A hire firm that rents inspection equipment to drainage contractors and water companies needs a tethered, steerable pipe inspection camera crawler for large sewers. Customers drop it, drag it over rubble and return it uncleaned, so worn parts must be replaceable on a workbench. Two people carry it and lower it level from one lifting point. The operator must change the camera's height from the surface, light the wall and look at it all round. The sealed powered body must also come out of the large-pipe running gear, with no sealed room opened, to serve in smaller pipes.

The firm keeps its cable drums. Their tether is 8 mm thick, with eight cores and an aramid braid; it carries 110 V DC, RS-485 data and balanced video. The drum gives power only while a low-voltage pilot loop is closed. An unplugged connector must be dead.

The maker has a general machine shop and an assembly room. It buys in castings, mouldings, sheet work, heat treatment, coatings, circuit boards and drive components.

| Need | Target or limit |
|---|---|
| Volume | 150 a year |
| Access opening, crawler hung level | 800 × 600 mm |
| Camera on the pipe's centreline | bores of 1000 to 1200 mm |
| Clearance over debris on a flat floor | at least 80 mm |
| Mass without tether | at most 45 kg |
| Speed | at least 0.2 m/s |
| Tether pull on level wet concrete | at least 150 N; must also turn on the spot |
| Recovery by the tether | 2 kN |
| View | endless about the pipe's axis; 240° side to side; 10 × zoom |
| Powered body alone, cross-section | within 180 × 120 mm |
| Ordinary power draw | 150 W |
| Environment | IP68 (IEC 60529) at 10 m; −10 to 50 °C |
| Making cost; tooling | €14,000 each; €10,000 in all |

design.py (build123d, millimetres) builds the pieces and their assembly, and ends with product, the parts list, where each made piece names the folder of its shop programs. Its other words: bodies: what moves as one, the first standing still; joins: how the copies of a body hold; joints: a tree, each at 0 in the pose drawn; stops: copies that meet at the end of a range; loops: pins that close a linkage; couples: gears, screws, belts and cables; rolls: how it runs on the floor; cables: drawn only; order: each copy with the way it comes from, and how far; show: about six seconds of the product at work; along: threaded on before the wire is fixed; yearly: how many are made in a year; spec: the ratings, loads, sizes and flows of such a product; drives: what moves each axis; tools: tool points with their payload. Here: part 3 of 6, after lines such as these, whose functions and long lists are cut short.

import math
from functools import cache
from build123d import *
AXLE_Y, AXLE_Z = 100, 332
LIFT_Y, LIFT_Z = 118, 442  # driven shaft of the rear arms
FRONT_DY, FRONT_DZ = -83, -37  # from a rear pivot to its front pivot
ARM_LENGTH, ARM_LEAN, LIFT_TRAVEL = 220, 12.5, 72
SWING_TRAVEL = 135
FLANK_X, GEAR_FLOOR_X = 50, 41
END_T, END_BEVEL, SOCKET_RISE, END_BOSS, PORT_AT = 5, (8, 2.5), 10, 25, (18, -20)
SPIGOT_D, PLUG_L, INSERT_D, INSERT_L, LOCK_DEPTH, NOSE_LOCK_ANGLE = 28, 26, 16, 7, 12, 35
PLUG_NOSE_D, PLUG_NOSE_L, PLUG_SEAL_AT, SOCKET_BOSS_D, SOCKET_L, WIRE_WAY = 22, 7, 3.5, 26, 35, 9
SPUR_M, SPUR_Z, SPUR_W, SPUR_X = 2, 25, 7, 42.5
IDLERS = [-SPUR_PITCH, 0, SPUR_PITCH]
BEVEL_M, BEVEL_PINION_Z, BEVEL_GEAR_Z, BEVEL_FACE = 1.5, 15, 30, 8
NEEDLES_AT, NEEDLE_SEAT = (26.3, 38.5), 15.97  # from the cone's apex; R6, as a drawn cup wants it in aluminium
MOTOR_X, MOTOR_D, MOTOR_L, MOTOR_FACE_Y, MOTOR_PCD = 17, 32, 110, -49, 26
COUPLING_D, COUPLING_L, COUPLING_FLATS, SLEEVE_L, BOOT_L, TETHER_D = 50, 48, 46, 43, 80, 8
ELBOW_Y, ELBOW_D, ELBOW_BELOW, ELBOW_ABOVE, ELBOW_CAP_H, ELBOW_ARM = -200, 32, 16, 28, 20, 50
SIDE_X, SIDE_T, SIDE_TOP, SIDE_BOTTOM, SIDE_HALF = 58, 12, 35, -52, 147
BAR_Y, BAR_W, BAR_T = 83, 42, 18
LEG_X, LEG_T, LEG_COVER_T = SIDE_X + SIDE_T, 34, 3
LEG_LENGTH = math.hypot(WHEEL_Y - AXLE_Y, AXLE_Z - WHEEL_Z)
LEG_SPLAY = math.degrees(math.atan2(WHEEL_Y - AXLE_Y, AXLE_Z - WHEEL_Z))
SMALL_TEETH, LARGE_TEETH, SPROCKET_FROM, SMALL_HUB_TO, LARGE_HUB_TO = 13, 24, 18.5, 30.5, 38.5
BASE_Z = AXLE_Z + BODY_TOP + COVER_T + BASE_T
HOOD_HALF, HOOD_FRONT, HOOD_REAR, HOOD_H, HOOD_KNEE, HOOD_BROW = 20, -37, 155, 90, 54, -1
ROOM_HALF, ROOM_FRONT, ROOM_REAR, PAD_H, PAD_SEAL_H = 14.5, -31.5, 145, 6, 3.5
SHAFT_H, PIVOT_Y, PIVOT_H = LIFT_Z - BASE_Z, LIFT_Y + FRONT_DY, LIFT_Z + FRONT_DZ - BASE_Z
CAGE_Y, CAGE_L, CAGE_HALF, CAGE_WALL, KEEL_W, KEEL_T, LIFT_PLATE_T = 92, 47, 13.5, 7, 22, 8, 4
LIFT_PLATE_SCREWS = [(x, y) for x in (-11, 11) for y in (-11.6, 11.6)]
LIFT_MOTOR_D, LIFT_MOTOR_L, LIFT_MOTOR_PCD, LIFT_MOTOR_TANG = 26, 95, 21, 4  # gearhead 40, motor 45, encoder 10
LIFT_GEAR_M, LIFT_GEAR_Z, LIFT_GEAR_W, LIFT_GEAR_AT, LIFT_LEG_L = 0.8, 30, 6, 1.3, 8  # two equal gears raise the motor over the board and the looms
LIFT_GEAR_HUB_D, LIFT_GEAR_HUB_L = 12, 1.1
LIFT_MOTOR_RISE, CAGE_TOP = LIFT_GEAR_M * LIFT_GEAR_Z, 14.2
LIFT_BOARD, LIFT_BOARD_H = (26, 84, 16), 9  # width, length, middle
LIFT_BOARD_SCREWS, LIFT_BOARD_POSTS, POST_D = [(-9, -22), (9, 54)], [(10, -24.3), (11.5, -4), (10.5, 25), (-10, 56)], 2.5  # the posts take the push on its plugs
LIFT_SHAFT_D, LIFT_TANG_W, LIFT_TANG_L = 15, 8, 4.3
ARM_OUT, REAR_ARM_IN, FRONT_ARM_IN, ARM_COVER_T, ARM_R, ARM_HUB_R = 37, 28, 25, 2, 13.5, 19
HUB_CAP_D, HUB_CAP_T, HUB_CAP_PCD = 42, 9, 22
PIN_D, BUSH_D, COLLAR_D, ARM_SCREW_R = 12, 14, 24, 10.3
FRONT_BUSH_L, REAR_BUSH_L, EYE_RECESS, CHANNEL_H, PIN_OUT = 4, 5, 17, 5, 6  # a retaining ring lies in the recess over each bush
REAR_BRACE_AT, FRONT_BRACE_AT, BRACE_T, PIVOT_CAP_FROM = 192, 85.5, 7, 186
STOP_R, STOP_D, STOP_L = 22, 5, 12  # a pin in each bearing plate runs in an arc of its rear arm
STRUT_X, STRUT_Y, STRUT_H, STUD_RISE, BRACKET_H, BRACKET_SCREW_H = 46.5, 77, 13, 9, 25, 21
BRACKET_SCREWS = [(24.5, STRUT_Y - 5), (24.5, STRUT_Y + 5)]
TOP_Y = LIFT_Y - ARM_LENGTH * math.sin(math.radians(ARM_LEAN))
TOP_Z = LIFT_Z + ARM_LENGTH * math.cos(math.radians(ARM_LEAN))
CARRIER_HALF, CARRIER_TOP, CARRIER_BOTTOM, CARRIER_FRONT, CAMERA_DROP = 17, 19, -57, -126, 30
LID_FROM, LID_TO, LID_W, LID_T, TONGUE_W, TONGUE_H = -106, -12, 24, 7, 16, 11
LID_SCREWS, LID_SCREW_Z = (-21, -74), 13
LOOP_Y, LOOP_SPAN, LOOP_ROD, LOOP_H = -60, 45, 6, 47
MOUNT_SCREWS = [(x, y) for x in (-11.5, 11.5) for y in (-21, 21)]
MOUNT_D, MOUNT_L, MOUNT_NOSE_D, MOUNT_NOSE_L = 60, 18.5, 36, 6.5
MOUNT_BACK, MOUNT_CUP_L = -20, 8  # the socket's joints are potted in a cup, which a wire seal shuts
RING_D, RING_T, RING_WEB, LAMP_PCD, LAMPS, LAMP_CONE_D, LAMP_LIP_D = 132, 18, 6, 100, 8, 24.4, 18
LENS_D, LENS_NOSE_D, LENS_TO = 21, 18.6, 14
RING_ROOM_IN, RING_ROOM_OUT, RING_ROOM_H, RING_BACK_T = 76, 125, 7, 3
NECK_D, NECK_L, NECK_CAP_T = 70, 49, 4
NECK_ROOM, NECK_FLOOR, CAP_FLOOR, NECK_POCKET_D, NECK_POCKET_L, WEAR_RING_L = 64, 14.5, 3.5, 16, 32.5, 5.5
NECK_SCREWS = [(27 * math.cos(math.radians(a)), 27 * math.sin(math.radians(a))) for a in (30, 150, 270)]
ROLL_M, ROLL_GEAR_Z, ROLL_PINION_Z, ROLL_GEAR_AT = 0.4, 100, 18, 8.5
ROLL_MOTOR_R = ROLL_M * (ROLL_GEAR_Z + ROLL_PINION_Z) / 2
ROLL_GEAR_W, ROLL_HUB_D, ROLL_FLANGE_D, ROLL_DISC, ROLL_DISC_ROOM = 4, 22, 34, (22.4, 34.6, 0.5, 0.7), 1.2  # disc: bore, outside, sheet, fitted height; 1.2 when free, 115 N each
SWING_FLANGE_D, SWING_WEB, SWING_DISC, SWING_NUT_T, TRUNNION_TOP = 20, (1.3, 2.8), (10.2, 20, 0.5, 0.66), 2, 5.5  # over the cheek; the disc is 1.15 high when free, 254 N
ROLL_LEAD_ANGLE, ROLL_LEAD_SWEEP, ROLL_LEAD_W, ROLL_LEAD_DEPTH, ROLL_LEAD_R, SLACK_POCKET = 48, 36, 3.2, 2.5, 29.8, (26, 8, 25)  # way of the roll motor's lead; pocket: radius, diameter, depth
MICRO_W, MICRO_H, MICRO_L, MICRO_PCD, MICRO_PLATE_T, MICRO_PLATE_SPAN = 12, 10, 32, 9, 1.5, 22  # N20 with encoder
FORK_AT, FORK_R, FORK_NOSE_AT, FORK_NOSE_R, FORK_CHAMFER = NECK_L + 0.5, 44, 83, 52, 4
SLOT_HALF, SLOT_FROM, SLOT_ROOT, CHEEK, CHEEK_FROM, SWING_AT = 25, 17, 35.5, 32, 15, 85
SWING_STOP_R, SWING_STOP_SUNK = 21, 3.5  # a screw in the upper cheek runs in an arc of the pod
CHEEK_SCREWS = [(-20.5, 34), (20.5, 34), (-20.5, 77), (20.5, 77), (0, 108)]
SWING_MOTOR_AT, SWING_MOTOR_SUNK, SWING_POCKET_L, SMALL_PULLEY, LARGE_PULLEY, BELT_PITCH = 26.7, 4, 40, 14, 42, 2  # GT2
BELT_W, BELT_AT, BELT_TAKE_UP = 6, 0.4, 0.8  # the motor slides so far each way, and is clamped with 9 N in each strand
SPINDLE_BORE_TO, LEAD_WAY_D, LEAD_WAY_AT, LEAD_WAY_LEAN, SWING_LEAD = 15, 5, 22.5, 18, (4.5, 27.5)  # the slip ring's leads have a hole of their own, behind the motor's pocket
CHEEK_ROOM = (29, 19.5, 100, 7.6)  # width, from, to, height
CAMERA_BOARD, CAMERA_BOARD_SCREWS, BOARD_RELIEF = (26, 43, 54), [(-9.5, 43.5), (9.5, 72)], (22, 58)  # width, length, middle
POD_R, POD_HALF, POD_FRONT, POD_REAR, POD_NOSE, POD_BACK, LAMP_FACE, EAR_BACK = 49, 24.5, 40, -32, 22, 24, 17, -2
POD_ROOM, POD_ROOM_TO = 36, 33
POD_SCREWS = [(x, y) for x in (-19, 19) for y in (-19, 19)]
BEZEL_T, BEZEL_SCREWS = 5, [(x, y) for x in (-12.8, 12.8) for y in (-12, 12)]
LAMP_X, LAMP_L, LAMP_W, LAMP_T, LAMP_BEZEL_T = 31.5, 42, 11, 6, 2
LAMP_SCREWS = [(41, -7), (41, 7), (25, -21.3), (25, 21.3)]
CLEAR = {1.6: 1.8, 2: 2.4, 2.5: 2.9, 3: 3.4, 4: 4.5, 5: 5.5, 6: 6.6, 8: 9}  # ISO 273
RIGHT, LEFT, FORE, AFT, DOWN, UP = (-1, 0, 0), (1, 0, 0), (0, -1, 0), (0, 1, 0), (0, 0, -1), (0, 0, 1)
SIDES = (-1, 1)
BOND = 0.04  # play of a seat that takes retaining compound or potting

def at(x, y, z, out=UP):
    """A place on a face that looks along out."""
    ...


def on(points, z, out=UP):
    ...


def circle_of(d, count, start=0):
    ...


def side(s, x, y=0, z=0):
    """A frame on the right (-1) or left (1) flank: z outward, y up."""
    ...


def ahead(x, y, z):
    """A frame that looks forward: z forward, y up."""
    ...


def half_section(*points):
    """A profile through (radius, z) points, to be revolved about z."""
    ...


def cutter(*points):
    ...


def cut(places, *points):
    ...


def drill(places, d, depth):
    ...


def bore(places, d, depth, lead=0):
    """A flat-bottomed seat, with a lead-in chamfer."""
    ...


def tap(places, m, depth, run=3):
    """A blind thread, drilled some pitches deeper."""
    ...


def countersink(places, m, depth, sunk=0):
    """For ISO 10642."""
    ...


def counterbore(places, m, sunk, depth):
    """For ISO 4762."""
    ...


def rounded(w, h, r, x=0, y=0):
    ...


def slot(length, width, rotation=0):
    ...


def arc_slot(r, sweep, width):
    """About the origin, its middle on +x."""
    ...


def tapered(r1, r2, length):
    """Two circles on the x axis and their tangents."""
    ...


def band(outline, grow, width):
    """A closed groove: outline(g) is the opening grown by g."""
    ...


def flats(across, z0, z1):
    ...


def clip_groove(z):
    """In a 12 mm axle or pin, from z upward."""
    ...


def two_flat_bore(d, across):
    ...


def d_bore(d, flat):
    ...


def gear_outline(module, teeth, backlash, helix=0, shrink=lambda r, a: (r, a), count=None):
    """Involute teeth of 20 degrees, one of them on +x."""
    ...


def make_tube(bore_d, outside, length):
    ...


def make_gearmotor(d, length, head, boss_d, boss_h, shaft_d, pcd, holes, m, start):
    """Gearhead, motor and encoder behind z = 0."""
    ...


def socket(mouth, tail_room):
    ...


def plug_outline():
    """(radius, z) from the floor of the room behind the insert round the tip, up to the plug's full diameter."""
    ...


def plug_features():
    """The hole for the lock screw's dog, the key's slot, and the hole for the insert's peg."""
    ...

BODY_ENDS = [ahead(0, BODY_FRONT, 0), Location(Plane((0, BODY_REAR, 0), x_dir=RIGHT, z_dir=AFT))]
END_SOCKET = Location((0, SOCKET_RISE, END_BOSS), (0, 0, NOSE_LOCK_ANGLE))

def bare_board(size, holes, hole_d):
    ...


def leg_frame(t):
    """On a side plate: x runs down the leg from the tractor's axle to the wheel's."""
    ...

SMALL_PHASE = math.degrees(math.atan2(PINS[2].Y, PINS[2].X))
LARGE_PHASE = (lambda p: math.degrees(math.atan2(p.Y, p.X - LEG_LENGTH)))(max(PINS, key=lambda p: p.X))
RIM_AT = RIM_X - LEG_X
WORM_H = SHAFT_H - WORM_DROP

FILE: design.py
LIFT_MOTOR_SCREWS = [(x, y + LIFT_MOTOR_RISE) for x, y in circle_of(LIFT_MOTOR_PCD, 4)]
LIFT_PLATE_FACE = LIFT_LEG_L + LIFT_PLATE_T


@cache
def make_lift_motor_plate():
    """z runs forward from the cage. It stands on four legs round the gears; the ledges of the upper two lie on the cage and set the gears' centres."""
    width, top, ledge, gear_room = 28, LIFT_MOTOR_RISE + 14, 17, LIFT_MOTOR_RISE / 2 + LIFT_GEAR_M + 0.5
    with BuildPart() as plate:
        extrude(Pos(0, 0, -1.5) * rounded(width, top + CAGE_TOP, 2, 0, (top - CAGE_TOP) / 2), LIFT_PLATE_FACE + 1.5)
        with BuildSketch(Plane.XY.offset(LIFT_LEG_L)):
            with Locations((0, 0), (0, LIFT_MOTOR_RISE)):
                Circle(gear_room)
            Rectangle(2 * width, 15)
            Rectangle(15, 2 * top)
            with Locations((0, ledge)):
                Rectangle(2 * width, top, align=(Align.CENTER, Align.MIN))
        extrude(amount=-LIFT_PLATE_FACE, mode=Mode.SUBTRACT)
        with Locations((0, CAGE_TOP)):
            Box(2 * width, top, 4, align=(Align.CENTER, Align.MAX, Align.MAX), mode=Mode.SUBTRACT)
        bore([at(0, LIFT_MOTOR_RISE, LIFT_PLATE_FACE)], 14.05, LIFT_PLATE_T)
        countersink(on(LIFT_MOTOR_SCREWS, LIFT_LEG_L, DOWN), 2.5, LIFT_PLATE_T)
        bore(on(LIFT_PLATE_SCREWS, LIFT_PLATE_FACE), CLEAR[2.5], LIFT_PLATE_FACE)
    return plate.part


LIFT_GEAR_BORE = two_flat_bore(6 + BOND, LIFT_MOTOR_TANG + BOND)


@cache
def make_lift_gear():
    with BuildPart() as gear:
        extrude(gear_outline(LIFT_GEAR_M, LIFT_GEAR_Z, 0.1), LIFT_GEAR_W)
        with Locations((0, 0, LIFT_GEAR_W)):
            Cylinder(LIFT_GEAR_HUB_D / 2, LIFT_GEAR_HUB_L, align=(Align.CENTER, Align.CENTER, Align.MIN))
        extrude(LIFT_GEAR_BORE, LIFT_GEAR_W + LIFT_GEAR_HUB_L, mode=Mode.SUBTRACT)
    return gear.part


def make_lift_motor():
    return make_gearmotor(LIFT_MOTOR_D, LIFT_MOTOR_L, 40, 14, 2, 6, LIFT_MOTOR_PCD, 4, 2.5, 0)


@cache
def make_elevator_board():
    return bare_board(LIFT_BOARD, LIFT_BOARD_SCREWS, 2.7)


def round_pivot(x, *angles):
    return [(x + ARM_SCREW_R * math.cos(math.radians(a)), ARM_SCREW_R * math.sin(math.radians(a))) for a in angles]


PIVOT_CAP_SCREWS = round_pivot(ARM_LENGTH, 0, 100, -100)
REAR_BRACE_SCREWS = [(REAR_BRACE_AT, -7), (REAR_BRACE_AT, 7)]
ARM_COVER_SCREWS = round_pivot(0, 180, 95, -95) + round_pivot(ARM_LENGTH, 0, 85, -85) + [(ARM_LENGTH - 27, s * ARM_SCREW_R) for s in SIDES]
FRONT_BRACE_SCREWS = [(FRONT_BRACE_AT, s * ARM_SCREW_R) for s in SIDES]
REAR_ARM_T, FRONT_ARM_T = ARM_OUT - REAR_ARM_IN, ARM_OUT - FRONT_ARM_IN - ARM_COVER_T
ARM_LOCK = at(-ARM_HUB_R, 0, REAR_ARM_T / 2, RIGHT)


@cache
def make_rear_arm():
    seat = REAR_ARM_T - ARM_COVER_T
    with BuildPart() as arm:
        extrude(tapered(ARM_HUB_R, ARM_R, ARM_LENGTH), REAR_ARM_T)
        with Locations((PIVOT_CAP_FROM, 0, seat)):
            Box(60, 40, 5, align=(Align.MIN, Align.CENTER, Align.MIN), mode=Mode.SUBTRACT)
        bore([at(0, 0, REAR_ARM_T)], LIFT_SHAFT_D + 0.03, REAR_ARM_T, 0.3)
        extrude(arc_slot(STOP_R, LIFT_TRAVEL, STOP_D + 0.3), STOP_L + HOOD_HALF - REAR_ARM_IN + 0.5, dir=UP, mode=Mode.SUBTRACT)
        bore([at(ARM_LENGTH, 0, seat)], EYE_RECESS, seat - REAR_BUSH_L)
        bore([at(ARM_LENGTH, 0, 0, DOWN)], BUSH_D, seat, 0.3)
        bore([ARM_LOCK], 5, ARM_HUB_R)
        bore(on(circle_of(HUB_CAP_PCD, 4, 45), REAR_ARM_T), 4, REAR_ARM_T)
        bore(on(PIVOT_CAP_SCREWS, seat), 2.5, seat)
        bore(on(REAR_BRACE_SCREWS, seat), CLEAR[3], seat)
    return arm.part


@cache
def make_pivot_cap():
    with BuildPart() as cap:
        extrude(tapered(ARM_HUB_R, ARM_R, ARM_LENGTH), ARM_COVER_T)
        split(bisect_by=Plane.YZ.offset(PIVOT_CAP_FROM + 0.2))
        bore([at(ARM_LENGTH, 0, ARM_COVER_T)], PIN_D + 0.5, ARM_COVER_T)
        countersink(on(PIVOT_CAP_SCREWS, ARM_COVER_T), 2.5, ARM_COVER_T)
        countersink(on(REAR_BRACE_SCREWS, ARM_COVER_T), 3, ARM_COVER_T)
    return cap.part


@cache
def make_hub_cap():
    with BuildPart() as cap:
        add(cutter((0, 0), (HUB_CAP_D / 2, 0), (HUB_CAP_D / 2, HUB_CAP_T - 1), (HUB_CAP_D / 2 - 1, HUB_CAP_T), (0, HUB_CAP_T)))
        with BuildSketch():
            SlotOverall(22, LIFT_TANG_W + 0.05)
        extrude(amount=LIFT_TANG_L + 0.1, mode=Mode.SUBTRACT)
        counterbore(on(circle_of(HUB_CAP_PCD, 4, 45), HUB_CAP_T), 4, 4, HUB_CAP_T)
    return cap.part


@cache
def make_front_arm():
    pivots = [(0, 0), (ARM_LENGTH, 0)]
    with BuildPart() as arm:
        with BuildSketch(Plane((ARM_LENGTH / 2, 0, 0))):
            SlotCenterToCenter(ARM_LENGTH, 2 * ARM_R)
        extrude(amount=FRONT_ARM_T)
        with BuildSketch(Plane((ARM_LENGTH / 2, 0, FRONT_ARM_T))):
            SlotCenterToCenter(ARM_LENGTH, 10)  # wire channel
        extrude(amount=-CHANNEL_H, mode=Mode.SUBTRACT)
        bore(on(pivots, FRONT_ARM_T), EYE_RECESS, FRONT_ARM_T - FRONT_BUSH_L)
        bore(on(pivots, 0, DOWN), BUSH_D, FRONT_BUSH_L, 0.3)  # arm and bush are shut in between the pivot's collar and its ring
        bore(on(ARM_COVER_SCREWS, FRONT_ARM_T), 2.5, FRONT_ARM_T)
        bore(on(FRONT_BRACE_SCREWS, FRONT_ARM_T), CLEAR[2.5], FRONT_ARM_T)
    return arm.part


@cache
def make_arm_cover():
    with BuildPart() as cover:
        with BuildSketch(Plane((ARM_LENGTH / 2, 0, 0))):
            SlotCenterToCenter(ARM_LENGTH, 2 * ARM_R)
        extrude(amount=ARM_COVER_T)
        countersink(on(ARM_COVER_SCREWS + FRONT_BRACE_SCREWS, ARM_COVER_T), 2.5, ARM_COVER_T)
    return cover.part


@cache
def make_rear_brace():
    with BuildPart() as brace:
        Box(2 * REAR_ARM_IN, 22, BRACE_T)
        tap([at(s * REAR_ARM_IN, y, 0, (s, 0, 0)) for s in SIDES for x, y in REAR_BRACE_SCREWS], 3, 8)
    return brace.part


@cache
def make_front_brace():
    with BuildPart() as brace:
        Box(2 * FRONT_ARM_IN, 2 * ARM_R, BRACE_T)
        extrude(rounded(22, 30, 7, 0, -ARM_R), BRACE_T, both=True, mode=Mode.SUBTRACT)  # clears the lead when folded
        tap([at(s * FRONT_ARM_IN, y, 0, (s, 0, 0)) for s in SIDES for x, y in FRONT_BRACE_SCREWS], 2.5, 6.5)
    return brace.part


LOWER_THREAD, UPPER_THREAD, STRUT_THREAD = HOOD_HALF - ROOM_HALF, CARRIER_HALF - TONGUE_W / 2, 12  # lengths of M10 x 1; the first two are their walls' whole thickness
WIRE_SEAL_D, WIRE_SEAL_AT, PIVOT_MOUTH, PIVOT_BELL = 5.5, -2.5, 6.5, 10  # the bell lets a 3 mm cable turn into the arm on R9


def spanner_holes(collar):
    return [at(0, s * COLLAR_D / 2, collar / 2, (0, s, 0)) for s in SIDES]

def pivot_blank(length, collar, bush, end):
    """Screwed into housing or carrier up to z = 0."""
    r = PIN_D / 2 - 0.03
    revolve(half_section((0, -length), (4.3, -length), (5, 0.7 - length), (5, -1.5), (4.3, -1.5), (4.3, 0), (COLLAR_D / 2 - 0.5, 0), (COLLAR_D / 2, 0.5), (COLLAR_D / 2, collar - 0.8), (COLLAR_D / 2 - 0.5, collar - 0.3), (r, collar - 0.3), (r, end - 0.3), (r - 0.3, end), (0, end)), Axis.Z)
    drill(spanner_holes(collar), 3, 3)
    clip_groove(collar + bush)


@cache
def make_wire_pivot(length, collar, floor, throat):
    """The wires pass through it; its wide bore ends at floor."""
    end = collar + PIN_OUT
    with BuildPart() as pivot:
        pivot_blank(length, collar, FRONT_BUSH_L, end)
        bore([at(0, 0, end)], WIRE_SEAL_D, end - floor, (PIVOT_BELL - WIRE_SEAL_D) / 2)
        bore([at(0, 0, -length, DOWN)], throat, end + length, (PIVOT_MOUTH - throat) / 2)
    return pivot.part


def make_lower_pivot():
    return make_wire_pivot(LOWER_THREAD, FRONT_ARM_IN - HOOD_HALF, WIRE_SEAL_AT, 3.5)


def make_upper_pivot():
    return make_wire_pivot(UPPER_THREAD, FRONT_ARM_IN - CARRIER_HALF, -UPPER_THREAD, WIRE_SEAL_D)


@cache
def make_strut_pivot():
    end = STRUT_X - STUD_RISE - CARRIER_HALF
    with BuildPart() as pivot:
        pivot_blank(STRUT_THREAD, REAR_ARM_IN - CARRIER_HALF, REAR_BUSH_L, end)
        tap([at(0, 0, end)], 5, 9)
    return pivot.part


BRACKET_SCREW, BRACKET_SUNK = at(STRUT_X - STUD_RISE, 0, BRACKET_SCREW_H, LEFT), 4.5


@cache
def make_strut_bracket():
    """Symmetric about the stud and about its middle, so that it serves both sides."""
    (x, y0), (_, y1) = BRACKET_SCREWS
    with BuildPart() as bracket:
        with Locations((HOOD_HALF, 0, 0)):
            Box(STRUT_X - STUD_RISE - HOOD_HALF, 18, BRACKET_H, align=(Align.MIN, Align.CENTER, Align.MIN))
        fillet(bracket.edges().filter_by(Axis.Z).group_by(Axis.X)[-1], 3)
        tap([at(STRUT_X - STUD_RISE, 0, STRUT_H, LEFT)], 5, 9)
        counterbore([BRACKET_SCREW], 3, BRACKET_SUNK, STRUT_X)
        tap(on([(x, y0 - STRUT_Y), (x, y1 - STRUT_Y)], 0, DOWN), 3, 7)
    return bracket.part


STRUT_LENGTH = math.hypot(TOP_Y - STRUT_Y, TOP_Z - BASE_Z - STRUT_H)
STRUT_LEAN = math.degrees(math.atan2(STRUT_Y - TOP_Y, TOP_Z - BASE_Z - STRUT_H))
STRUT_TUBE, STRUT_ROD, STRUT_STROKE, STRUT_RESERVE = (22, 153), 132, 80, 3  # the arms' stops end the lift before the strut does


@cache
def make_ball_stud():
    """The ball at the origin."""
    with BuildPart() as stud:
        Sphere(4)
        add(cutter((0, -2), (2.5, -2), (2.5, -STUD_RISE - 7.5), (0, -STUD_RISE - 7.5)))
        with BuildSketch(Plane.XY.offset(-STUD_RISE)):
            RegularPolygon(4, 6, major_radius=False)
        extrude(amount=2.5)
    return stud.part


def ball_socket(shank):
    """An end fitting at the origin, its shank along x."""
    Sphere(6)
    with Locations((shank / 2, 0, 0)):
        Cylinder(3.6, abs(shank), rotation=(0, 90, 0))
    Sphere(4.05, mode=Mode.SUBTRACT)
    Cylinder(4.05, 8, align=(Align.CENTER, Align.CENTER, Align.MAX), mode=Mode.SUBTRACT)


@cache
def make_strut_socket():
    with BuildPart() as socket:
        ball_socket(STRUT_TUBE[0])
    return socket.part


@cache
def make_strut_tube():
    (start, end), rod, floor = STRUT_TUBE, 2.05, STRUT_LENGTH + STRUT_RESERVE - STRUT_ROD - STRUT_STROKE
    with BuildPart() as tube:
        with BuildSketch():
            Polygon((start, 0), (floor, 0), (floor, rod), (end, rod), (end, 5), (end - 1, 6), (start + 1, 6), (start, 5), align=None)
        revolve(axis=Axis.X)
    return tube.part


@cache
def make_strut_rod():
    with BuildPart() as rod:
        ball_socket(-12)
        with Locations((-STRUT_ROD / 2 - 4, 0, 0)):
            Cylinder(2, STRUT_ROD - 8, rotation=(0, 90, 0))
    return rod.part


MOUNT_FACE, MOUNT_MOUTH = ahead(0, CARRIER_FRONT, -CAMERA_DROP), MOUNT_L + MOUNT_NOSE_L
LID_SCREW_SEATS = [side(s, CARRIER_HALF, y, LID_SCREW_Z) for s in SIDES for y in LID_SCREWS]
RING_LEAD_Y = LID_FROM + 7
LOOP_LEGS = [(0, LOOP_Y - LOOP_SPAN / 2), (0, LOOP_Y + LOOP_SPAN / 2)]


def tongue_outline(grow):
    return rounded(TONGUE_W + 2 * grow, LID_TO - LID_FROM - 4 + 2 * grow, 6.5 + grow, 0, (LID_FROM + LID_TO) / 2)


@cache
def make_head_carrier():
    with BuildPart() as carrier:
        with BuildSketch(Plane.YZ):
            with BuildLine():
                Polyline((0, 14), (LID_TO + 2, CARRIER_TOP), (CARRIER_FRONT, CARRIER_TOP), (CARRIER_FRONT, CARRIER_BOTTOM), (-80, CARRIER_BOTTOM), (-68, -47), (-54, -14), (0, -14))
                ThreePointArc((0, -14), (14, 0), (0, 14))
            make_face()
        extrude(amount=CARRIER_HALF, both=True)
        fillet([e for e in carrier.edges().filter_by(Axis.X) if abs(e.center().Y + 54) < 0.1 or abs(e.center().Y) < 0.1 < e.center().Z], 12)
        extrude(Pos(0, 0, 1) * tongue_outline(0), CARRIER_TOP, mode=Mode.SUBTRACT)
        extrude(Pos(0, 0, FRONT_DZ - 6) * rounded(TONGUE_W, 30, 6.5, 0, LID_FROM + 17), 50, mode=Mode.SUBTRACT)
        for s in SIDES:
            bore([side(s, CARRIER_HALF, FRONT_DY, FRONT_DZ)], 10, 10)  # M10 x 1
            bore([side(s, CARRIER_HALF, 0, 0)], 10, STRUT_THREAD + 2)  # M10 x 1
        bore([side(1, CARRIER_HALF, 0, 0)], 9, 2 * CARRIER_HALF)
        counterbore(LID_SCREW_SEATS, 4, 4, 12)
        bore([MOUNT_FACE], SOCKET_BOSS_D + 0.1, 0.5 - MOUNT_BACK, 0.5)
        bore([MOUNT_FACE], 10, 5 - MOUNT_BACK)
        bore([at(0, RING_LEAD_Y, CARRIER_BOTTOM, DOWN)], 5, 15)  # for the ring's lead, and to drain the carrier
        tap([MOUNT_FACE * p for p in on(MOUNT_SCREWS, 0)], 4, 12)
    return carrier.part


@cache
def make_carrier_lid():
    with BuildPart() as lid:
        extrude(rounded(LID_W, LID_TO - LID_FROM, 3, 0, (LID_FROM + LID_TO) / 2), LID_T)
        chamfer(lid.edges().group_by(Axis.Z)[-1], 1)
        extrude(tongue_outline(-0.05), -TONGUE_H)
        bore(on(LOOP_LEGS, LID_T), CLEAR[6], LID_T + TONGUE_H)
        bore([side(1, TONGUE_W / 2, y, LID_SCREW_Z - CARRIER_TOP) for y in LID_SCREWS], 4, TONGUE_W)
    return lid.part


LOOP_DROP = LID_T + TONGUE_H + 5


@cache
def make_lifting_loop():
    r, top = LOOP_SPAN / 2, LOOP_H - LOOP_ROD / 2
    with BuildPart() as loop:
        with BuildLine(Plane.YZ) as path:
            Line((-r, -LOOP_DROP), (-r, top - r))
            ThreePointArc((-r, top - r), (0, top), (r, top - r))
            Line((r, top - r), (r, -LOOP_DROP))
        with BuildSketch(Plane((0, -r, -LOOP_DROP))):
            Circle(LOOP_ROD / 2)
        sweep(path=path.line)
    return loop.part


# ================================================================ light ring and camera: z forward, y up
@cache
def make_camera_mount():
    boss, back, nose = SOCKET_BOSS_D / 2, MOUNT_BACK, MOUNT_NOSE_D / 2 - 0.03
    with BuildPart() as mount:
        revolve(half_section((0, back), (boss - 0.5, back), (boss, back + 0.5), (boss, 0), (MOUNT_D / 2 - 1, 0), (MOUNT_D / 2, 1), (MOUNT_D / 2, MOUNT_L), (nose, MOUNT_L), (nose, MOUNT_MOUTH - 0.5), (nose - 0.5, MOUNT_MOUTH), (0, MOUNT_MOUTH)), Axis.Z)
        socket(Pos(0, 0, MOUNT_MOUTH), MOUNT_CUP_L)
        bore([at(0, 0, back, DOWN)], WIRE_SEAL_D, 3)
        bore([at(0, 0, back, DOWN)], 3.5, 6)
        bore(on(MOUNT_SCREWS, MOUNT_L), CLEAR[4], MOUNT_L)
    return mount.part


LAMP_PLACES, RING_SCREWS = circle_of(LAMP_PCD, LAMPS), circle_of(LAMP_PCD, LAMPS, 180 / LAMPS)
RING_LEAD = (0, -43)


@cache
def make_light_ring():
    inner, outer = RING_ROOM_IN / 2, RING_ROOM_OUT / 2
    with BuildPart() as ring:
        revolve(half_section((MOUNT_NOSE_D / 2, 0), (RING_D / 2 - 1, 0), (RING_D / 2, 1), (RING_D / 2, RING_T), (NECK_D / 2 + 0.5, RING_T), (NECK_D / 2 + 0.5, RING_WEB), (MOUNT_NOSE_D / 2, RING_WEB)), Axis.Z)
        fillet(ring.edges().filter_by(GeomType.CIRCLE).group_by(Axis.Z)[-1].sort_by(SortBy.RADIUS)[-1], 3)
        cut([at(0, 0, 0)], (inner - 0.5, 0), (outer + 0.5, 0), (outer, 0.5), (outer, RING_ROOM_H), (inner, RING_ROOM_H), (inner, 0.5))
        with Locations(*[(x, y, RING_BACK_T + 1.6) for x, y in RING_SCREWS]):
            Cylinder(3.25, 3, align=(Align.CENTER, Align.CENTER, Align.MIN))
        bore(on(LAMP_PLACES, RING_ROOM_H, DOWN), LENS_D, LENS_TO - RING_ROOM_H, 0.5)
        bore(on(LAMP_PLACES, RING_T), LAMP_LIP_D, RING_T - LENS_TO, (LAMP_CONE_D - LAMP_LIP_D) / 2)
        tap(on(RING_SCREWS, RING_BACK_T + 1.6, DOWN), 3, 6.5)
        countersink(on(MOUNT_SCREWS, RING_WEB), 4, RING_WEB)
    return ring.part


@cache
def make_ring_back():
    r0, r1 = RING_ROOM_IN / 2 + 0.05, RING_ROOM_OUT / 2 - 0.05
    with BuildPart() as back:
        revolve(half_section((r0, 0), (r1, 0), (r1, 0.8), (r1 - 0.75, 0.8), (r1 - 0.75, 2.2), (r1, 2.2), (r1, RING_BACK_T), (r0, RING_BACK_T), (r0, 2.2), (r0 + 0.75, 2.2), (r0 + 0.75, 0.8), (r0, 0.8)), Axis.Z)
        countersink(on(RING_SCREWS, 0, DOWN), 3, RING_BACK_T)
        bore([at(*RING_LEAD, RING_BACK_T)], WIRE_SEAL_D, RING_BACK_T)
    return back.part


@cache
def make_lamp_board():
    with BuildPart() as board:
        add(make_tube(RING_ROOM_IN + 1, RING_ROOM_OUT - 1, 1.6))
        bore(on(RING_SCREWS, 1.6), 3.2, 1.6)
        bore([at(*RING_LEAD, 1.6)], 3, 1.6)
    return board.part


LENS_FOOT = RING_BACK_T + 1.6


@cache
def make_ring_lens():
    """It goes in from behind, against the ring's lip, with an O-ring round its nose. Its foot stands on the board, which lies on the ring's back."""
    r, nose, front = LENS_D / 2 - 0.05, LENS_NOSE_D / 2, LENS_TO - 0.1
    with BuildPart() as lens:
        revolve(half_section((3.5, LENS_FOOT), (5.5, LENS_FOOT), (r, front - 3.4), (r, front - 1.9), (nose, front - 1.9), (nose, front), (0, front), (0, LENS_FOOT + 3), (3.5, LENS_FOOT + 3)), Axis.Z)
    return lens.part


SLIP_RING_AT = CAP_FLOOR - 2
ROLL_LEAD = Rot(0, 0, ROLL_LEAD_ANGLE)
CAP_GROOVES = [(12.6, -1), (28.4, 1.2)]  # reach, floor: under the slip ring's flange, then under nut and gear


@cache
def make_neck_cap():
    r = NECK_ROOM / 2 - 0.03
    with BuildPart() as cap:
        revolve(half_section(*plug_outline(), (SPIGOT_D / 2 - 0.03, 0), (NECK_D / 2 - 0.5, 0), (NECK_D / 2, 0.5), (NECK_D / 2, NECK_CAP_T), (r, NECK_CAP_T), (r, 4.7), (r - 1.1, 4.7), (r - 1.1, 6.7), (r, 6.7), (r, 7.2), (r - 0.3, 7.5),
                             (r - 3, 7.5), (r - 3, CAP_FLOOR), (INSERT_D / 2, CAP_FLOOR), (INSERT_D / 2, SLIP_RING_AT), (WIRE_WAY / 2, SLIP_RING_AT)), Axis.Z)
        plug_features()
        countersink(on(NECK_SCREWS, 0, DOWN), 3, CAP_FLOOR)
        for reach, floor in CAP_GROOVES:
            extrude(ROLL_LEAD * Pos(reach / 2, 0, floor) * slot(reach, ROLL_LEAD_W), CAP_FLOOR - floor, mode=Mode.SUBTRACT)
    return cap.part


ROLL_MOTOR_SEAT = at(0, ROLL_MOTOR_R, NECK_FLOOR, DOWN)
MICRO_PLATE_SCREWS = [(-MICRO_PLATE_SPAN / 2, 0), (MICRO_PLATE_SPAN / 2, 0)]


@cache
def make_camera_neck():
    """From the neck cap's rear face."""
    with BuildPart() as neck:
        revolve(half_section((NECK_ROOM / 2 + 0.5, NECK_CAP_T), (NECK_D / 2, NECK_CAP_T), (NECK_D / 2, NECK_L - 0.5), (NECK_D / 2 - 0.5, NECK_L), (14.3, NECK_L), (14, NECK_L - 0.3), (14, NECK_L - 4.5), (13, NECK_L - 4.5), (13, NECK_L - 10), (11.5, NECK_L - 10),
                             (11.5, NECK_FLOOR + 5), (13, NECK_FLOOR + 5), (13, NECK_FLOOR), (NECK_ROOM / 2, NECK_FLOOR), (NECK_ROOM / 2, NECK_CAP_T + 0.5)), Axis.Z)
        bore([ROLL_MOTOR_SEAT], NECK_POCKET_D, NECK_POCKET_L)
        tap([ROLL_MOTOR_SEAT * p for p in on(MICRO_PLATE_SCREWS, 0)], 2, 5)
        tap(on(NECK_SCREWS, NECK_FLOOR, DOWN), 3, 7)
        bore([ROLL_LEAD * at(SLACK_POCKET[0], 0, NECK_FLOOR, DOWN)], *SLACK_POCKET[1:])  # takes the lead's slack as the cap closes
        extrude(Location((0, 0, NECK_FLOOR), (0, 0, ROLL_LEAD_ANGLE + ROLL_LEAD_SWEEP / 2)) * arc_slot(ROLL_LEAD_R, ROLL_LEAD_SWEEP, ROLL_LEAD_W), ROLL_LEAD_DEPTH, dir=UP, mode=Mode.SUBTRACT)  # the lead is potted in it
        bore([Rot(0, 0, s * a) * ROLL_MOTOR_SEAT for s in SIDES for a in (95, 145)], NECK_POCKET_D, NECK_POCKET_L)  # lightening
    return neck.part


@cache
def make_micro_motor():
    """Gearbox, motor and covered encoder behind z = 0."""
    with BuildPart() as motor:
        Box(MICRO_W, MICRO_H, 9, align=(Align.CENTER, Align.CENTER, Align.MAX))
        with BuildSketch():
            Circle(MICRO_W / 2)
            Rectangle(MICRO_W + 1, MICRO_H, mode=Mode.INTERSECT)
        extrude(amount=-24)
        extrude(Pos(0, 0, -MICRO_L) * rounded(MICRO_W, MICRO_H, 2), MICRO_L - 24)
        Cylinder(2, 0.8, align=(Align.CENTER, Align.CENTER, Align.MIN))
        bore([at(0, 0, 0.8)], 3.06, 4.9)
        bore(on(circle_of(MICRO_PCD, 2), 0), 1.6, 2)
    return motor.part


def micro_plate_blank():
    extrude(slot(MICRO_PLATE_SPAN + 6.4, 10), MICRO_PLATE_T)
    bore([at(0, 0, MICRO_PLATE_T)], 4.05, MICRO_PLATE_T)
    countersink(on(circle_of(MICRO_PCD, 2), MICRO_PLATE_T), 1.6, MICRO_PLATE_T)


@cache
def make_micro_motor_plate():
    with BuildPart() as plate:
        micro_plate_blank()
        countersink(on(MICRO_PLATE_SCREWS, MICRO_PLATE_T), 2, MICRO_PLATE_T)
    return plate.part


@cache
def make_swing_motor_plate():
    with BuildPart() as plate:
        micro_plate_blank()
        with BuildSketch():
            with Locations(*MICRO_PLATE_SCREWS):
                SlotCenterToCenter(2 * BELT_TAKE_UP, CLEAR[2], rotation=90)
        extrude(amount=MICRO_PLATE_T, mode=Mode.SUBTRACT)
    return plate.part


@cache
def make_roll_gear():
    with BuildPart() as gear:
        extrude(gear_outline(ROLL_M, ROLL_GEAR_Z, 0.05), ROLL_GEAR_W)
        bore([at(0, 0, 0, DOWN)], ROLL_DISC[1] + 0.4, ROLL_DISC_ROOM)
        Hole(ROLL_HUB_D / 2 + 0.02)
    return gear.part


@cache
def make_roll_hub():
    """The spindle's nut bottoms on its barrel, which sets the springs' height."""
    r, flange, end = ROLL_HUB_D / 2, ROLL_FLANGE_D / 2, NECK_FLOOR - ROLL_GEAR_AT
    with BuildPart() as hub:
        revolve(half_section((0, 0), (r - 0.3, 0), (r, 0.3), (r, ROLL_GEAR_W), (flange, ROLL_GEAR_W), (flange, end - 0.5), (9.9, end - 0.5), (9.9, end), (0, end)), Axis.Z)
        extrude(d_bore(17.02, 7.8), end, mode=Mode.SUBTRACT)
    return hub.part


@cache
def make_roll_pinion():
    with BuildPart() as gear:
        extrude(gear_outline(ROLL_M, ROLL_PINION_Z, 0.05), 4.5)
        extrude(d_bore(3 + BOND, 1 + BOND / 2), 4.5, mode=Mode.SUBTRACT)
    return gear.part


@cache
def make_wear_ring():
    """The hardened and ground track of the roll seal."""
    with BuildPart() as ring:
        revolve(half_section((8.5 + BOND / 2, 0), (9.5, 0), (10, 0.5), (10, WEAR_RING_L), (8.5 + BOND / 2, WEAR_RING_L)), Axis.Z)
    return ring.part


@cache
def make_ring_nut():
    with BuildPart() as nut:
        add(make_tube(15, 26, 3))
        with PolarLocations(13, 4):
            Box(2.4, 2.5, 8, mode=Mode.SUBTRACT)
    return nut.part


@cache
def make_slip_ring_stator():
    with BuildPart() as stator:
        add(cutter((0, 0), ((INSERT_D - BOND) / 2, 0), ((INSERT_D - BOND) / 2, 2), (4, 2), (4, 18), (2.55, 18), (2.55, 14), (0, 14)))
    return stator.part


@cache
def make_slip_ring_rotor():
    with BuildPart() as rotor:
        add(cutter((0, 14.1), (2.5, 14.1), (2.5, 18.2), (4.25, 18.2), (4.25, 23), (0, 23)))
    return rotor.part


def fork_blank():
    """The turned barrel with its ogive nose."""
    centre, blunt = FORK_R - FORK_NOSE_R, 22
    point = lambda r: (r, FORK_NOSE_AT + math.sqrt(FORK_NOSE_R ** 2 - (r - centre) ** 2))
    with BuildSketch(Plane.XZ) as section:
        with BuildLine():
            Polyline(point(blunt), (0, point(blunt)[1]), (0, 0), (FORK_R - FORK_CHAMFER, 0), (FORK_R, FORK_CHAMFER), (FORK_R, FORK_NOSE_AT))
            ThreePointArc((FORK_R, FORK_NOSE_AT), point(38), point(blunt))
        make_face()
    return section.sketch


def cheek(s, height=CHEEK):
    """A frame on the upper (1) or lower (-1) cheek: z outward, y forward."""
    return Location(Plane((0, s * height, 0), x_dir=(-s, 0, 0), z_dir=(0, s, 0)))


def cheek_outline(grow):
    width, start, end, _ = CHEEK_ROOM
    with BuildSketch() as outline:
        with Locations((0, (start + end) / 2)):
            Rectangle(width + 2 * grow, end - start + 2 * grow)
        fillet(outline.vertices().group_by(Axis.Y)[-1], width / 2 - 0.5 + grow)
        fillet(outline.vertices().group_by(Axis.Y)[0], 4.5 + grow)
    return outline.sketch


SWING_STOP = cheek(1) * Pos(SWING_STOP_R, SWING_AT)
LEAD_WAY = cheek(-1) * Location((0, LEAD_WAY_AT, 0), (-LEAD_WAY_LEAN, 0, 0))
SPINDLE_END, SPINDLE_THREAD = ROLL_GEAR_AT - 3.7 - FORK_AT, ROLL_GEAR_AT + 0.2 - FORK_AT


@cache
def make_camera_fork():
    with BuildPart() as fork:
        revolve(fork_blank(), Axis.Z)
        revolve(half_section((0, SPINDLE_END), (7, SPINDLE_END), (7.5, SPINDLE_END + 0.5), (7.5, SPINDLE_THREAD - 0.6), (6.9, SPINDLE_THREAD - 0.6), (6.9, SPINDLE_THREAD + 0.6), (8.2, SPINDLE_THREAD + 0.6), (8.5, SPINDLE_THREAD + 0.9), (8.5, 0), (0, 0)), Axis.Z)
        with Locations((7.78, 0, NECK_FLOOR - FORK_AT)):
            Box(5, 20, NECK_FLOOR - ROLL_GEAR_AT, align=(Align.MIN, Align.CENTER, Align.MAX), mode=Mode.SUBTRACT)
        with BuildSketch(Plane.XZ):
            Polygon((-50, SLOT_FROM - 3), (-10, SLOT_ROOT), (10, SLOT_ROOT), (50, SLOT_FROM - 3), (50, 150), (-50, 150), align=None)
        extrude(amount=SLOT_HALF, both=True, mode=Mode.SUBTRACT)
        drill([at(0, 0, SPINDLE_END, DOWN)], 8.5, SPINDLE_BORE_TO - SPINDLE_END)
        drill([LEAD_WAY * Pos(0, 0, 1)], LEAD_WAY_D, CHEEK + 1)
        for s in SIDES:
            top = cheek(s)
            extrude(top * rounded(100, 140, 1, 0, CHEEK_FROM + 70), 20, mode=Mode.SUBTRACT)
            extrude(top * band(cheek_outline, 1.7, 1.5), -0.75, dir=(0, s, 0), mode=Mode.SUBTRACT)
            trunnion = [top * Pos(0, SWING_AT)]
            bore(trunnion, 15, 4, 0.3)
            bore(trunnion, 13, 4.3)
            bore([top * Pos(0, SWING_AT, -4.3)], 10.1, 4, 0.4)
            bore([top * p for p in on(CHEEK_SCREWS, 0)], 2.5, CHEEK - SLOT_HALF)
        seat = cheek(1) * Pos(0, SWING_MOTOR_AT)
        extrude(seat * rounded(MICRO_PLATE_SPAN + 6.8, 10.8 + 2 * BELT_TAKE_UP, 5.1), -SWING_MOTOR_SUNK, mode=Mode.SUBTRACT)
        extrude(seat * rounded(MICRO_W + 5, MICRO_H + 3.6, 5.1), -SWING_POCKET_L, mode=Mode.SUBTRACT)
        bore([cheek(-1) * Pos(SWING_LEAD)], LEAD_WAY_D, CHEEK)
        tap([seat * p for p in on(MICRO_PLATE_SCREWS, -SWING_MOTOR_SUNK)], 2, 4.5)
        extrude(cheek(-1) * rounded(CAMERA_BOARD[0] + 2, CAMERA_BOARD[1] + 2, 3, 0, CAMERA_BOARD[2]), -1, mode=Mode.SUBTRACT)
        extrude(cheek(-1) * Pos(0, 0, -1) * rounded(CAMERA_BOARD[0] + 2, BOARD_RELIEF[0], 3, 0, BOARD_RELIEF[1]), -1, mode=Mode.SUBTRACT)
        tap([cheek(-1) * p for p in on(CAMERA_BOARD_SCREWS, -1)], 2, 3.2)
        bore([SWING_STOP], 6, SWING_STOP_SUNK)
        bore([SWING_STOP], 3, CHEEK - SLOT_HALF)
    return fork.part


CHEEK_SEAT = 2.5  # height of the screws' seats over the cheek


@cache
def make_cheek_cover():
    """In the fork's coordinates."""
    with BuildPart() as cover:
        revolve(fork_blank(), Axis.Z)
        with Locations((0, CHEEK, CHEEK_FROM + 0.1)):
            Box(100, 20, 140, align=(Align.CENTER, Align.MIN, Align.MIN), mode=Mode.INTERSECT)
        extrude(cheek(1) * cheek_outline(0), CHEEK_ROOM[3], dir=AFT, mode=Mode.SUBTRACT)
        counterbore([cheek(1) * p for p in on(CHEEK_SCREWS, 13)], 2.5, 13 - CHEEK_SEAT, 13)
    return cover.part


@cache
def make_camera_board():
    return bare_board(CAMERA_BOARD, CAMERA_BOARD_SCREWS, 2.2)


def pulley_radius(teeth):
    return teeth * BELT_PITCH / math.tau - 0.25


def pulley_teeth(teeth, z):
    """The toothed width, from z."""
    r, width = pulley_radius(teeth), BELT_W + 0.4
    with Locations((0, 0, z + width / 2)):
        Cylinder(r, width)
        with PolarLocations(r - 0.1, teeth):
            Cylinder(0.6, width, mode=Mode.SUBTRACT)


@cache
def make_motor_pulley():
    """From the cheek; its flanges guide the belt."""
    with BuildPart() as pulley:
        pulley_teeth(SMALL_PULLEY, BELT_AT - 0.2)
        with Locations((0, 0, BELT_AT - 0.55), (0, 0, BELT_AT + BELT_W + 0.55)):
            Cylinder(pulley_radius(SMALL_PULLEY) + 1, 0.7)
        extrude(d_bore(3 + BOND, 1 + BOND / 2), 10, both=True, mode=Mode.SUBTRACT)
    return pulley.part


@cache
def make_pod_pulley():
    """From the cheek."""
    with BuildPart() as pulley:
        pulley_teeth(LARGE_PULLEY, BELT_AT - 0.2)
        bore([at(0, 0, 0, DOWN)], SWING_FLANGE_D + 0.4, SWING_WEB[0])
        bore([at(0, 0, 10)], SWING_DISC[1] + 0.4, 10 - SWING_WEB[1])
        Hole(5.02)
    return pulley.part


@cache
def make_belt():
    loop = lambda grow: tapered(pulley_radius(SMALL_PULLEY) + grow, pulley_radius(LARGE_PULLEY) + grow, SWING_AT - SWING_MOTOR_AT)
    with BuildPart() as belt:
        extrude(loop(0.7) - loop(0), BELT_W)
    return belt.part


TRUNNION_NECK = [(4.97, 1), (4.25, 1), (4.25, 2.4), (4.97, 2.4)]  # groove of the O-ring
TRUNNION_RELIEF = (2.4, 3.4)  # where its thread runs out, over the cheek


@cache
def make_drive_trunnion():
    """From the pod's upper face; M10 x 0.5."""
    flange = SWING_FLANGE_D / 2
    head = [(5, 0), (5.75, 0), (5.75, 0.3), (flange, 0.3), (flange, SWING_WEB[0]), (5, SWING_WEB[0]), (5, TRUNNION_RELIEF[0]), (4.6, TRUNNION_RELIEF[0]), (4.6, TRUNNION_RELIEF[1]), (5, TRUNNION_RELIEF[1]), (5, TRUNNION_TOP - 0.3), (4.7, TRUNNION_TOP), (0, TRUNNION_TOP)]
    with BuildPart() as pin:
        revolve(half_section((0, -2.4), (4.7, -2.4), (4.97, -2.1), *TRUNNION_NECK, (4.97, 3.2), (5, 3.3), *[(r, z + CHEEK - POD_HALF) for r, z in head]), Axis.Z)
        flats(5, -3, 0)
        countersink([at(0, 0, CHEEK - POD_HALF + TRUNNION_TOP)], 3, 20)
    return pin.part


@cache
def make_wire_trunnion():
    """From the pod's lower face; M8 x 0.75."""
    cheek_top = CHEEK - POD_HALF
    with BuildPart() as pin:
        revolve(half_section((2.5, -6), (3.5, -6), (4, -5.5), (4, -1.2), (3.5, -1.2), (3.5, 0), (4.67, 0), (4.97, 0.3), *TRUNNION_NECK, (4.97, 3.2), (5, 3.3), (5, cheek_top), (5.75, cheek_top), (5.75, cheek_top + 2), (2.5, cheek_top + 2)), Axis.Z)
        with Locations((0, 0, cheek_top + 2)):
            Box(2, 14, 2.4, mode=Mode.SUBTRACT)
    return pin.part


def pod_outline(grow):
    return rounded(POD_ROOM + 2 * grow, POD_ROOM + 2 * grow, 8.5 + grow)


LAMP_FRAMES = [Location((0, 0, LAMP_FACE), (0, 0, a)) for a in (0, 180)]
LAMP_WIRE = Location((LAMP_X - 2, 0, 2 - LAMP_T), (0, 35, 0))


@cache
def make_camera_pod():
    """From the swing axis."""
    with BuildPart() as pod:
        Sphere(POD_R, rotation=(90, 0, 0))
        with Locations((0, 0, POD_REAR)):
            Box(2 * POD_R + 2, 2 * POD_HALF, POD_FRONT - POD_REAR, align=(Align.CENTER, Align.CENTER, Align.MIN), mode=Mode.INTERSECT)
        for frame in LAMP_FRAMES:
            with Locations(frame * Pos(POD_NOSE, 0, 0)):
                Box(40, 60, 40, align=(Align.MIN, Align.CENTER, Align.MIN), mode=Mode.SUBTRACT)
            with Locations(frame * Pos(POD_BACK, 0, EAR_BACK - LAMP_FACE)):
                Box(40, 60, 40, align=(Align.MIN, Align.CENTER, Align.MAX), mode=Mode.SUBTRACT)
            extrude(frame * Pos(LAMP_X, 0) * slot(LAMP_L + 0.2, LAMP_W + 0.2, 90), -LAMP_T, mode=Mode.SUBTRACT)
            tap([frame * p for p in on(LAMP_SCREWS, 0)], 2, 5)
            bore([frame * LAMP_WIRE], 3, 25)
        extrude(Pos(0, 0, POD_REAR) * pod_outline(0), POD_ROOM_TO - POD_REAR, mode=Mode.SUBTRACT)
        extrude(Pos(0, 0, POD_REAR) * band(pod_outline, 1.7, 1.5), 0.75, dir=UP, mode=Mode.SUBTRACT)
        cut([at(0, 0, POD_FRONT)], (0, 0), (14, 0), (14, -4.15), (12, -4.15), (12, -3.05), (0, -3.05))
        bore([at(0, 0, POD_FRONT)], 22, 8)
        tap(on(BEZEL_SCREWS, POD_FRONT), 2, 4)
        tap(on(POD_SCREWS, POD_REAR, DOWN), 2.5, 6)
        extrude(cheek(1, POD_HALF) * slot(14, 5.05), -2.5, mode=Mode.SUBTRACT)
        extrude(cheek(1, POD_HALF) * arc_slot(SWING_STOP_R, 2 * SWING_TRAVEL, 3.3), 2.5, dir=FORE, mode=Mode.SUBTRACT)
        bore([cheek(1, POD_HALF)], 3, 8)
        bore([cheek(-1, POD_HALF)], 8, 8)  # M8 x 0.75
    return pod.part


ZOOM_SCREWS = [(-10, 0), (10, 0)]


@cache
def make_pod_cover():
    with BuildPart() as cover:
        extrude(rounded(2 * POD_BACK - 1, 2 * POD_BACK - 1, 8), 3)
        countersink(on(POD_SCREWS + ZOOM_SCREWS, 3), 2.5, 3)
    return cover.part


@cache
def make_zoom_block():
    """From its rear face."""
    with BuildPart() as block:
        extrude(rounded(31, 31, 8), 52)
        add(cutter((0, 52), (13, 52), (13, 64), (10.5, 64), (10.5, 63), (8, 63), (8, 61.5), (5.5, 61.5), (5.5, 60), (0, 61)))
        with Locations((0, -15.5, 0)):
            Box(16, 14, 2 * 44, mode=Mode.SUBTRACT)
        bore(on(ZOOM_SCREWS, 0, DOWN), 2.5, 6)
    return block.part


@cache
def make_window():
    with BuildPart() as window:
        Cylinder(13.9, 3, align=(Align.CENTER, Align.CENTER, Align.MIN))
    return window.part


@cache
def make_lens_bezel():
    """From the pod's front face."""
    with BuildPart() as bezel:
        with Locations((0, 0, -POD_FRONT)):
            Sphere(POD_R)
        Box(2 * POD_NOSE, 2 * POD_HALF, BEZEL_T, align=(Align.CENTER, Align.CENTER, Align.MIN), mode=Mode.INTERSECT)
        cut([at(0, 0, BEZEL_T)], (0, 0), (13.5, 0), (11, -2.5), (11, -BEZEL_T), (0, -BEZEL_T))
        counterbore(on(BEZEL_SCREWS, BEZEL_T), 2, 2, BEZEL_T)
    return bezel.part


@cache
def make_lamp_bezel():
    with BuildPart() as bezel:
        with BuildSketch() as outline:
            Circle(45)
            with Locations((POD_NOSE + 0.3, 0)):
                Rectangle(40, 2 * POD_HALF - 0.6, align=(Align.MIN, Align.CENTER), mode=Mode.INTERSECT)
            with Locations((LAMP_X, 0)):
                SlotOverall(LAMP_L - 2, LAMP_W - 2, rotation=90, mode=Mode.SUBTRACT)
            with Locations(*LAMP_SCREWS):
                Circle(CLEAR[2] / 2, mode=Mode.SUBTRACT)
        extrude(amount=LAMP_BEZEL_T)
    return bezel.part


@cache
def make_lamp_bar():
    with BuildPart() as lamp:
        with BuildSketch():
            SlotOverall(LAMP_L, LAMP_W, rotation=90)
        extrude(amount=-LAMP_T)
        with BuildSketch():
            SlotOverall(LAMP_L - 2.8, LAMP_W - 2.8, rotation=90)
        extrude(amount=LAMP_BEZEL_T - 0.3)
    return lamp.part


# ================================================================ where the copies sit
def each(frames, places):
    return [frame * place for frame in frames for place in places]


def up(frames, z, turn=0):
    return [frame * Location((0, 0, z), (0, 0, turn)) for frame in frames]


HERE, TRACTOR, ELEVATOR, CARRIER = Location(), Pos(0, 0, AXLE_Z), Pos(0, 0, BASE_Z), Pos(0, TOP_Y, TOP_Z)
FLANKS = [side(s, FLANK_X, 0, AXLE_Z) for s in SIDES]
ENDS = each([TRACTOR], BODY_ENDS)
SOCKETS = each(ENDS, [END_SOCKET])
TAIL = SOCKETS[1] * Rot(0, 0, -NOSE_LOCK_ANGLE)
CORNERS = {"right front": (-1, 1), "right rear": (-1, -1), "left front": (1, -1), "left rear": (1, 1)}  # the flank, and the way along its x
LEGS = [side(s, LEG_X, 0, AXLE_Z) * leg_frame(t) for s, t in CORNERS.values()]
LEG_COVERS, FEET = up(LEGS, LEG_T), each(LEGS, [Pos(LEG_LENGTH, 0)])

INPUTS = [leg * Rot(0, 0, SMALL_PHASE + 3 * 360 / SMALL_TEETH * (t > 0)) for leg, (s, t) in zip(LEGS, CORNERS.values())]  # three teeth on, so that both axles' gears are in step
WHEELS = [foot * Rot(0, 0, LARGE_PHASE + 15 * round((90 + s * 78 + 90 - t * LEG_SPLAY) / 15)) for foot, (s, t) in zip(FEET, CORNERS.values())]
RIMS = up(WHEELS, RIM_AT)
GEAR_PHASE = SMALL_PHASE - LEG_SPLAY - 90
AXLE_PHASE = {-1: GEAR_PHASE, 1: GEAR_PHASE + 10 * 360 / SPUR_Z}
AXLES = [side(s, GEAR_FLOOR_X, 0, AXLE_Z) * Location((t * AXLE_Y, 0, 0), (0, 0, AXLE_PHASE[t])) for s, t in CORNERS.values()]
IDLER_SEATS = [side(s, GEAR_FLOOR_X, 0, AXLE_Z) * Location((x, 0, 0), (0, 0, GEAR_PHASE if x == 0 else 180 + 180 / SPUR_Z - GEAR_PHASE)) for s in SIDES for x in sorted(IDLERS, key=lambda x: s * x)]
PINIONS = [Location(Plane((s * MOTOR_X, -AXLE_Y, AXLE_Z), x_dir=(s, 0, 0), z_dir=AFT)) * Rot(0, 0, 180 / BEVEL_PINION_Z - 2 * AXLE_PHASE[-s]) for s in SIDES]
PINION_BEARINGS = each(PINIONS, [Pos(0, 0, z) for z in NEEDLES_AT])
SLEEVE = TAIL * Pos(0, 0, COUPLING_L)
ELBOW = Pos(0, ELBOW_Y, AXLE_Z + SOCKET_RISE)
SIDE_PLATES = [side(s, SIDE_X, 0, AXLE_Z) for s in SIDES]
BARS = [Pos(0, t * BAR_Y, AXLE_Z + SIDE_BOTTOM - BAR_T) for t in SIDES]
PLATES = [side(s, HOOD_HALF, LIFT_Y, LIFT_Z) for s in SIDES]
LIFT_SHAFT = side(1, 0, LIFT_Y, LIFT_Z) * Rot(0, 0, 90 + ARM_LEAN)
WORM = Location(Plane((0, CAGE_Y, BASE_Z + WORM_H), x_dir=UP, z_dir=AFT))
THRUSTS = [WORM * Pos(0, 0, CAGE_WALL), WORM * Pos(0, 0, CAGE_L - CAGE_WALL) * Rot(180, 0, 0)]
LIFT_PLATE = ahead(0, CAGE_Y, BASE_Z + WORM_H)
LIFT_ROTOR = WORM * Location((LIFT_MOTOR_RISE, 0, 0), (0, 0, 180 / LIFT_GEAR_Z))
REAR_ARMS = [side(s, REAR_ARM_IN, LIFT_Y, LIFT_Z) * Rot(0, 0, 90 + s * ARM_LEAN) for s in SIDES]
FRONT_ARMS = [side(s, FRONT_ARM_IN, PIVOT_Y, BASE_Z + PIVOT_H) * Rot(0, 0, 90 + s * ARM_LEAN) for s in SIDES]
LOWER_PIVOTS = [ELEVATOR * side(s, HOOD_HALF, PIVOT_Y, PIVOT_H) for s in SIDES]
UPPER_PIVOTS = [CARRIER * side(s, CARRIER_HALF, FRONT_DY, FRONT_DZ) for s in SIDES]
STRUT_PIVOTS = [CARRIER * side(s, CARRIER_HALF) for s in SIDES]
BRACKETS = [ELEVATOR * Location((0, STRUT_Y, 0), (0, 0, 90 - 90 * s)) for s in SIDES]
FRONT_EYES = each(FRONT_ARMS, [HERE, Pos(ARM_LENGTH, 0)])
REAR_EYES = each(REAR_ARMS, [Pos(ARM_LENGTH, 0)])
STRUTS = [side(s, STRUT_X, STRUT_Y, BASE_Z + STRUT_H) * Rot(0, 0, 90 + s * STRUT_LEAN) for s in SIDES]
STRUT_TOPS = each(STRUTS, [Pos(STRUT_LENGTH, 0)])
LOOP = CARRIER * Pos(0, LOOP_Y, CARRIER_TOP + LID_T)
MOUNT = CARRIER * MOUNT_FACE
RING, NECK = MOUNT * Pos(0, 0, MOUNT_L), MOUNT * Pos(0, 0, MOUNT_MOUTH)
FORK = NECK * Pos(0, 0, FORK_AT)
POD = FORK * Pos(0, 0, SWING_AT)
CHEEKS = [FORK * cheek(s) for s in (1, -1)]
TRUNNIONS = [POD * cheek(s, POD_HALF) for s in (1, -1)]
SWING_HUB = TRUNNIONS[0] * Pos(0, 0, CHEEK - POD_HALF)
MICROS = [NECK * ROLL_MOTOR_SEAT, CHEEKS[0] * Pos(0, SWING_MOTOR_AT, -SWING_MOTOR_SUNK)]
FLIP = Rot(180, 0, 0)
MOUTHS = SOCKETS + [NECK]
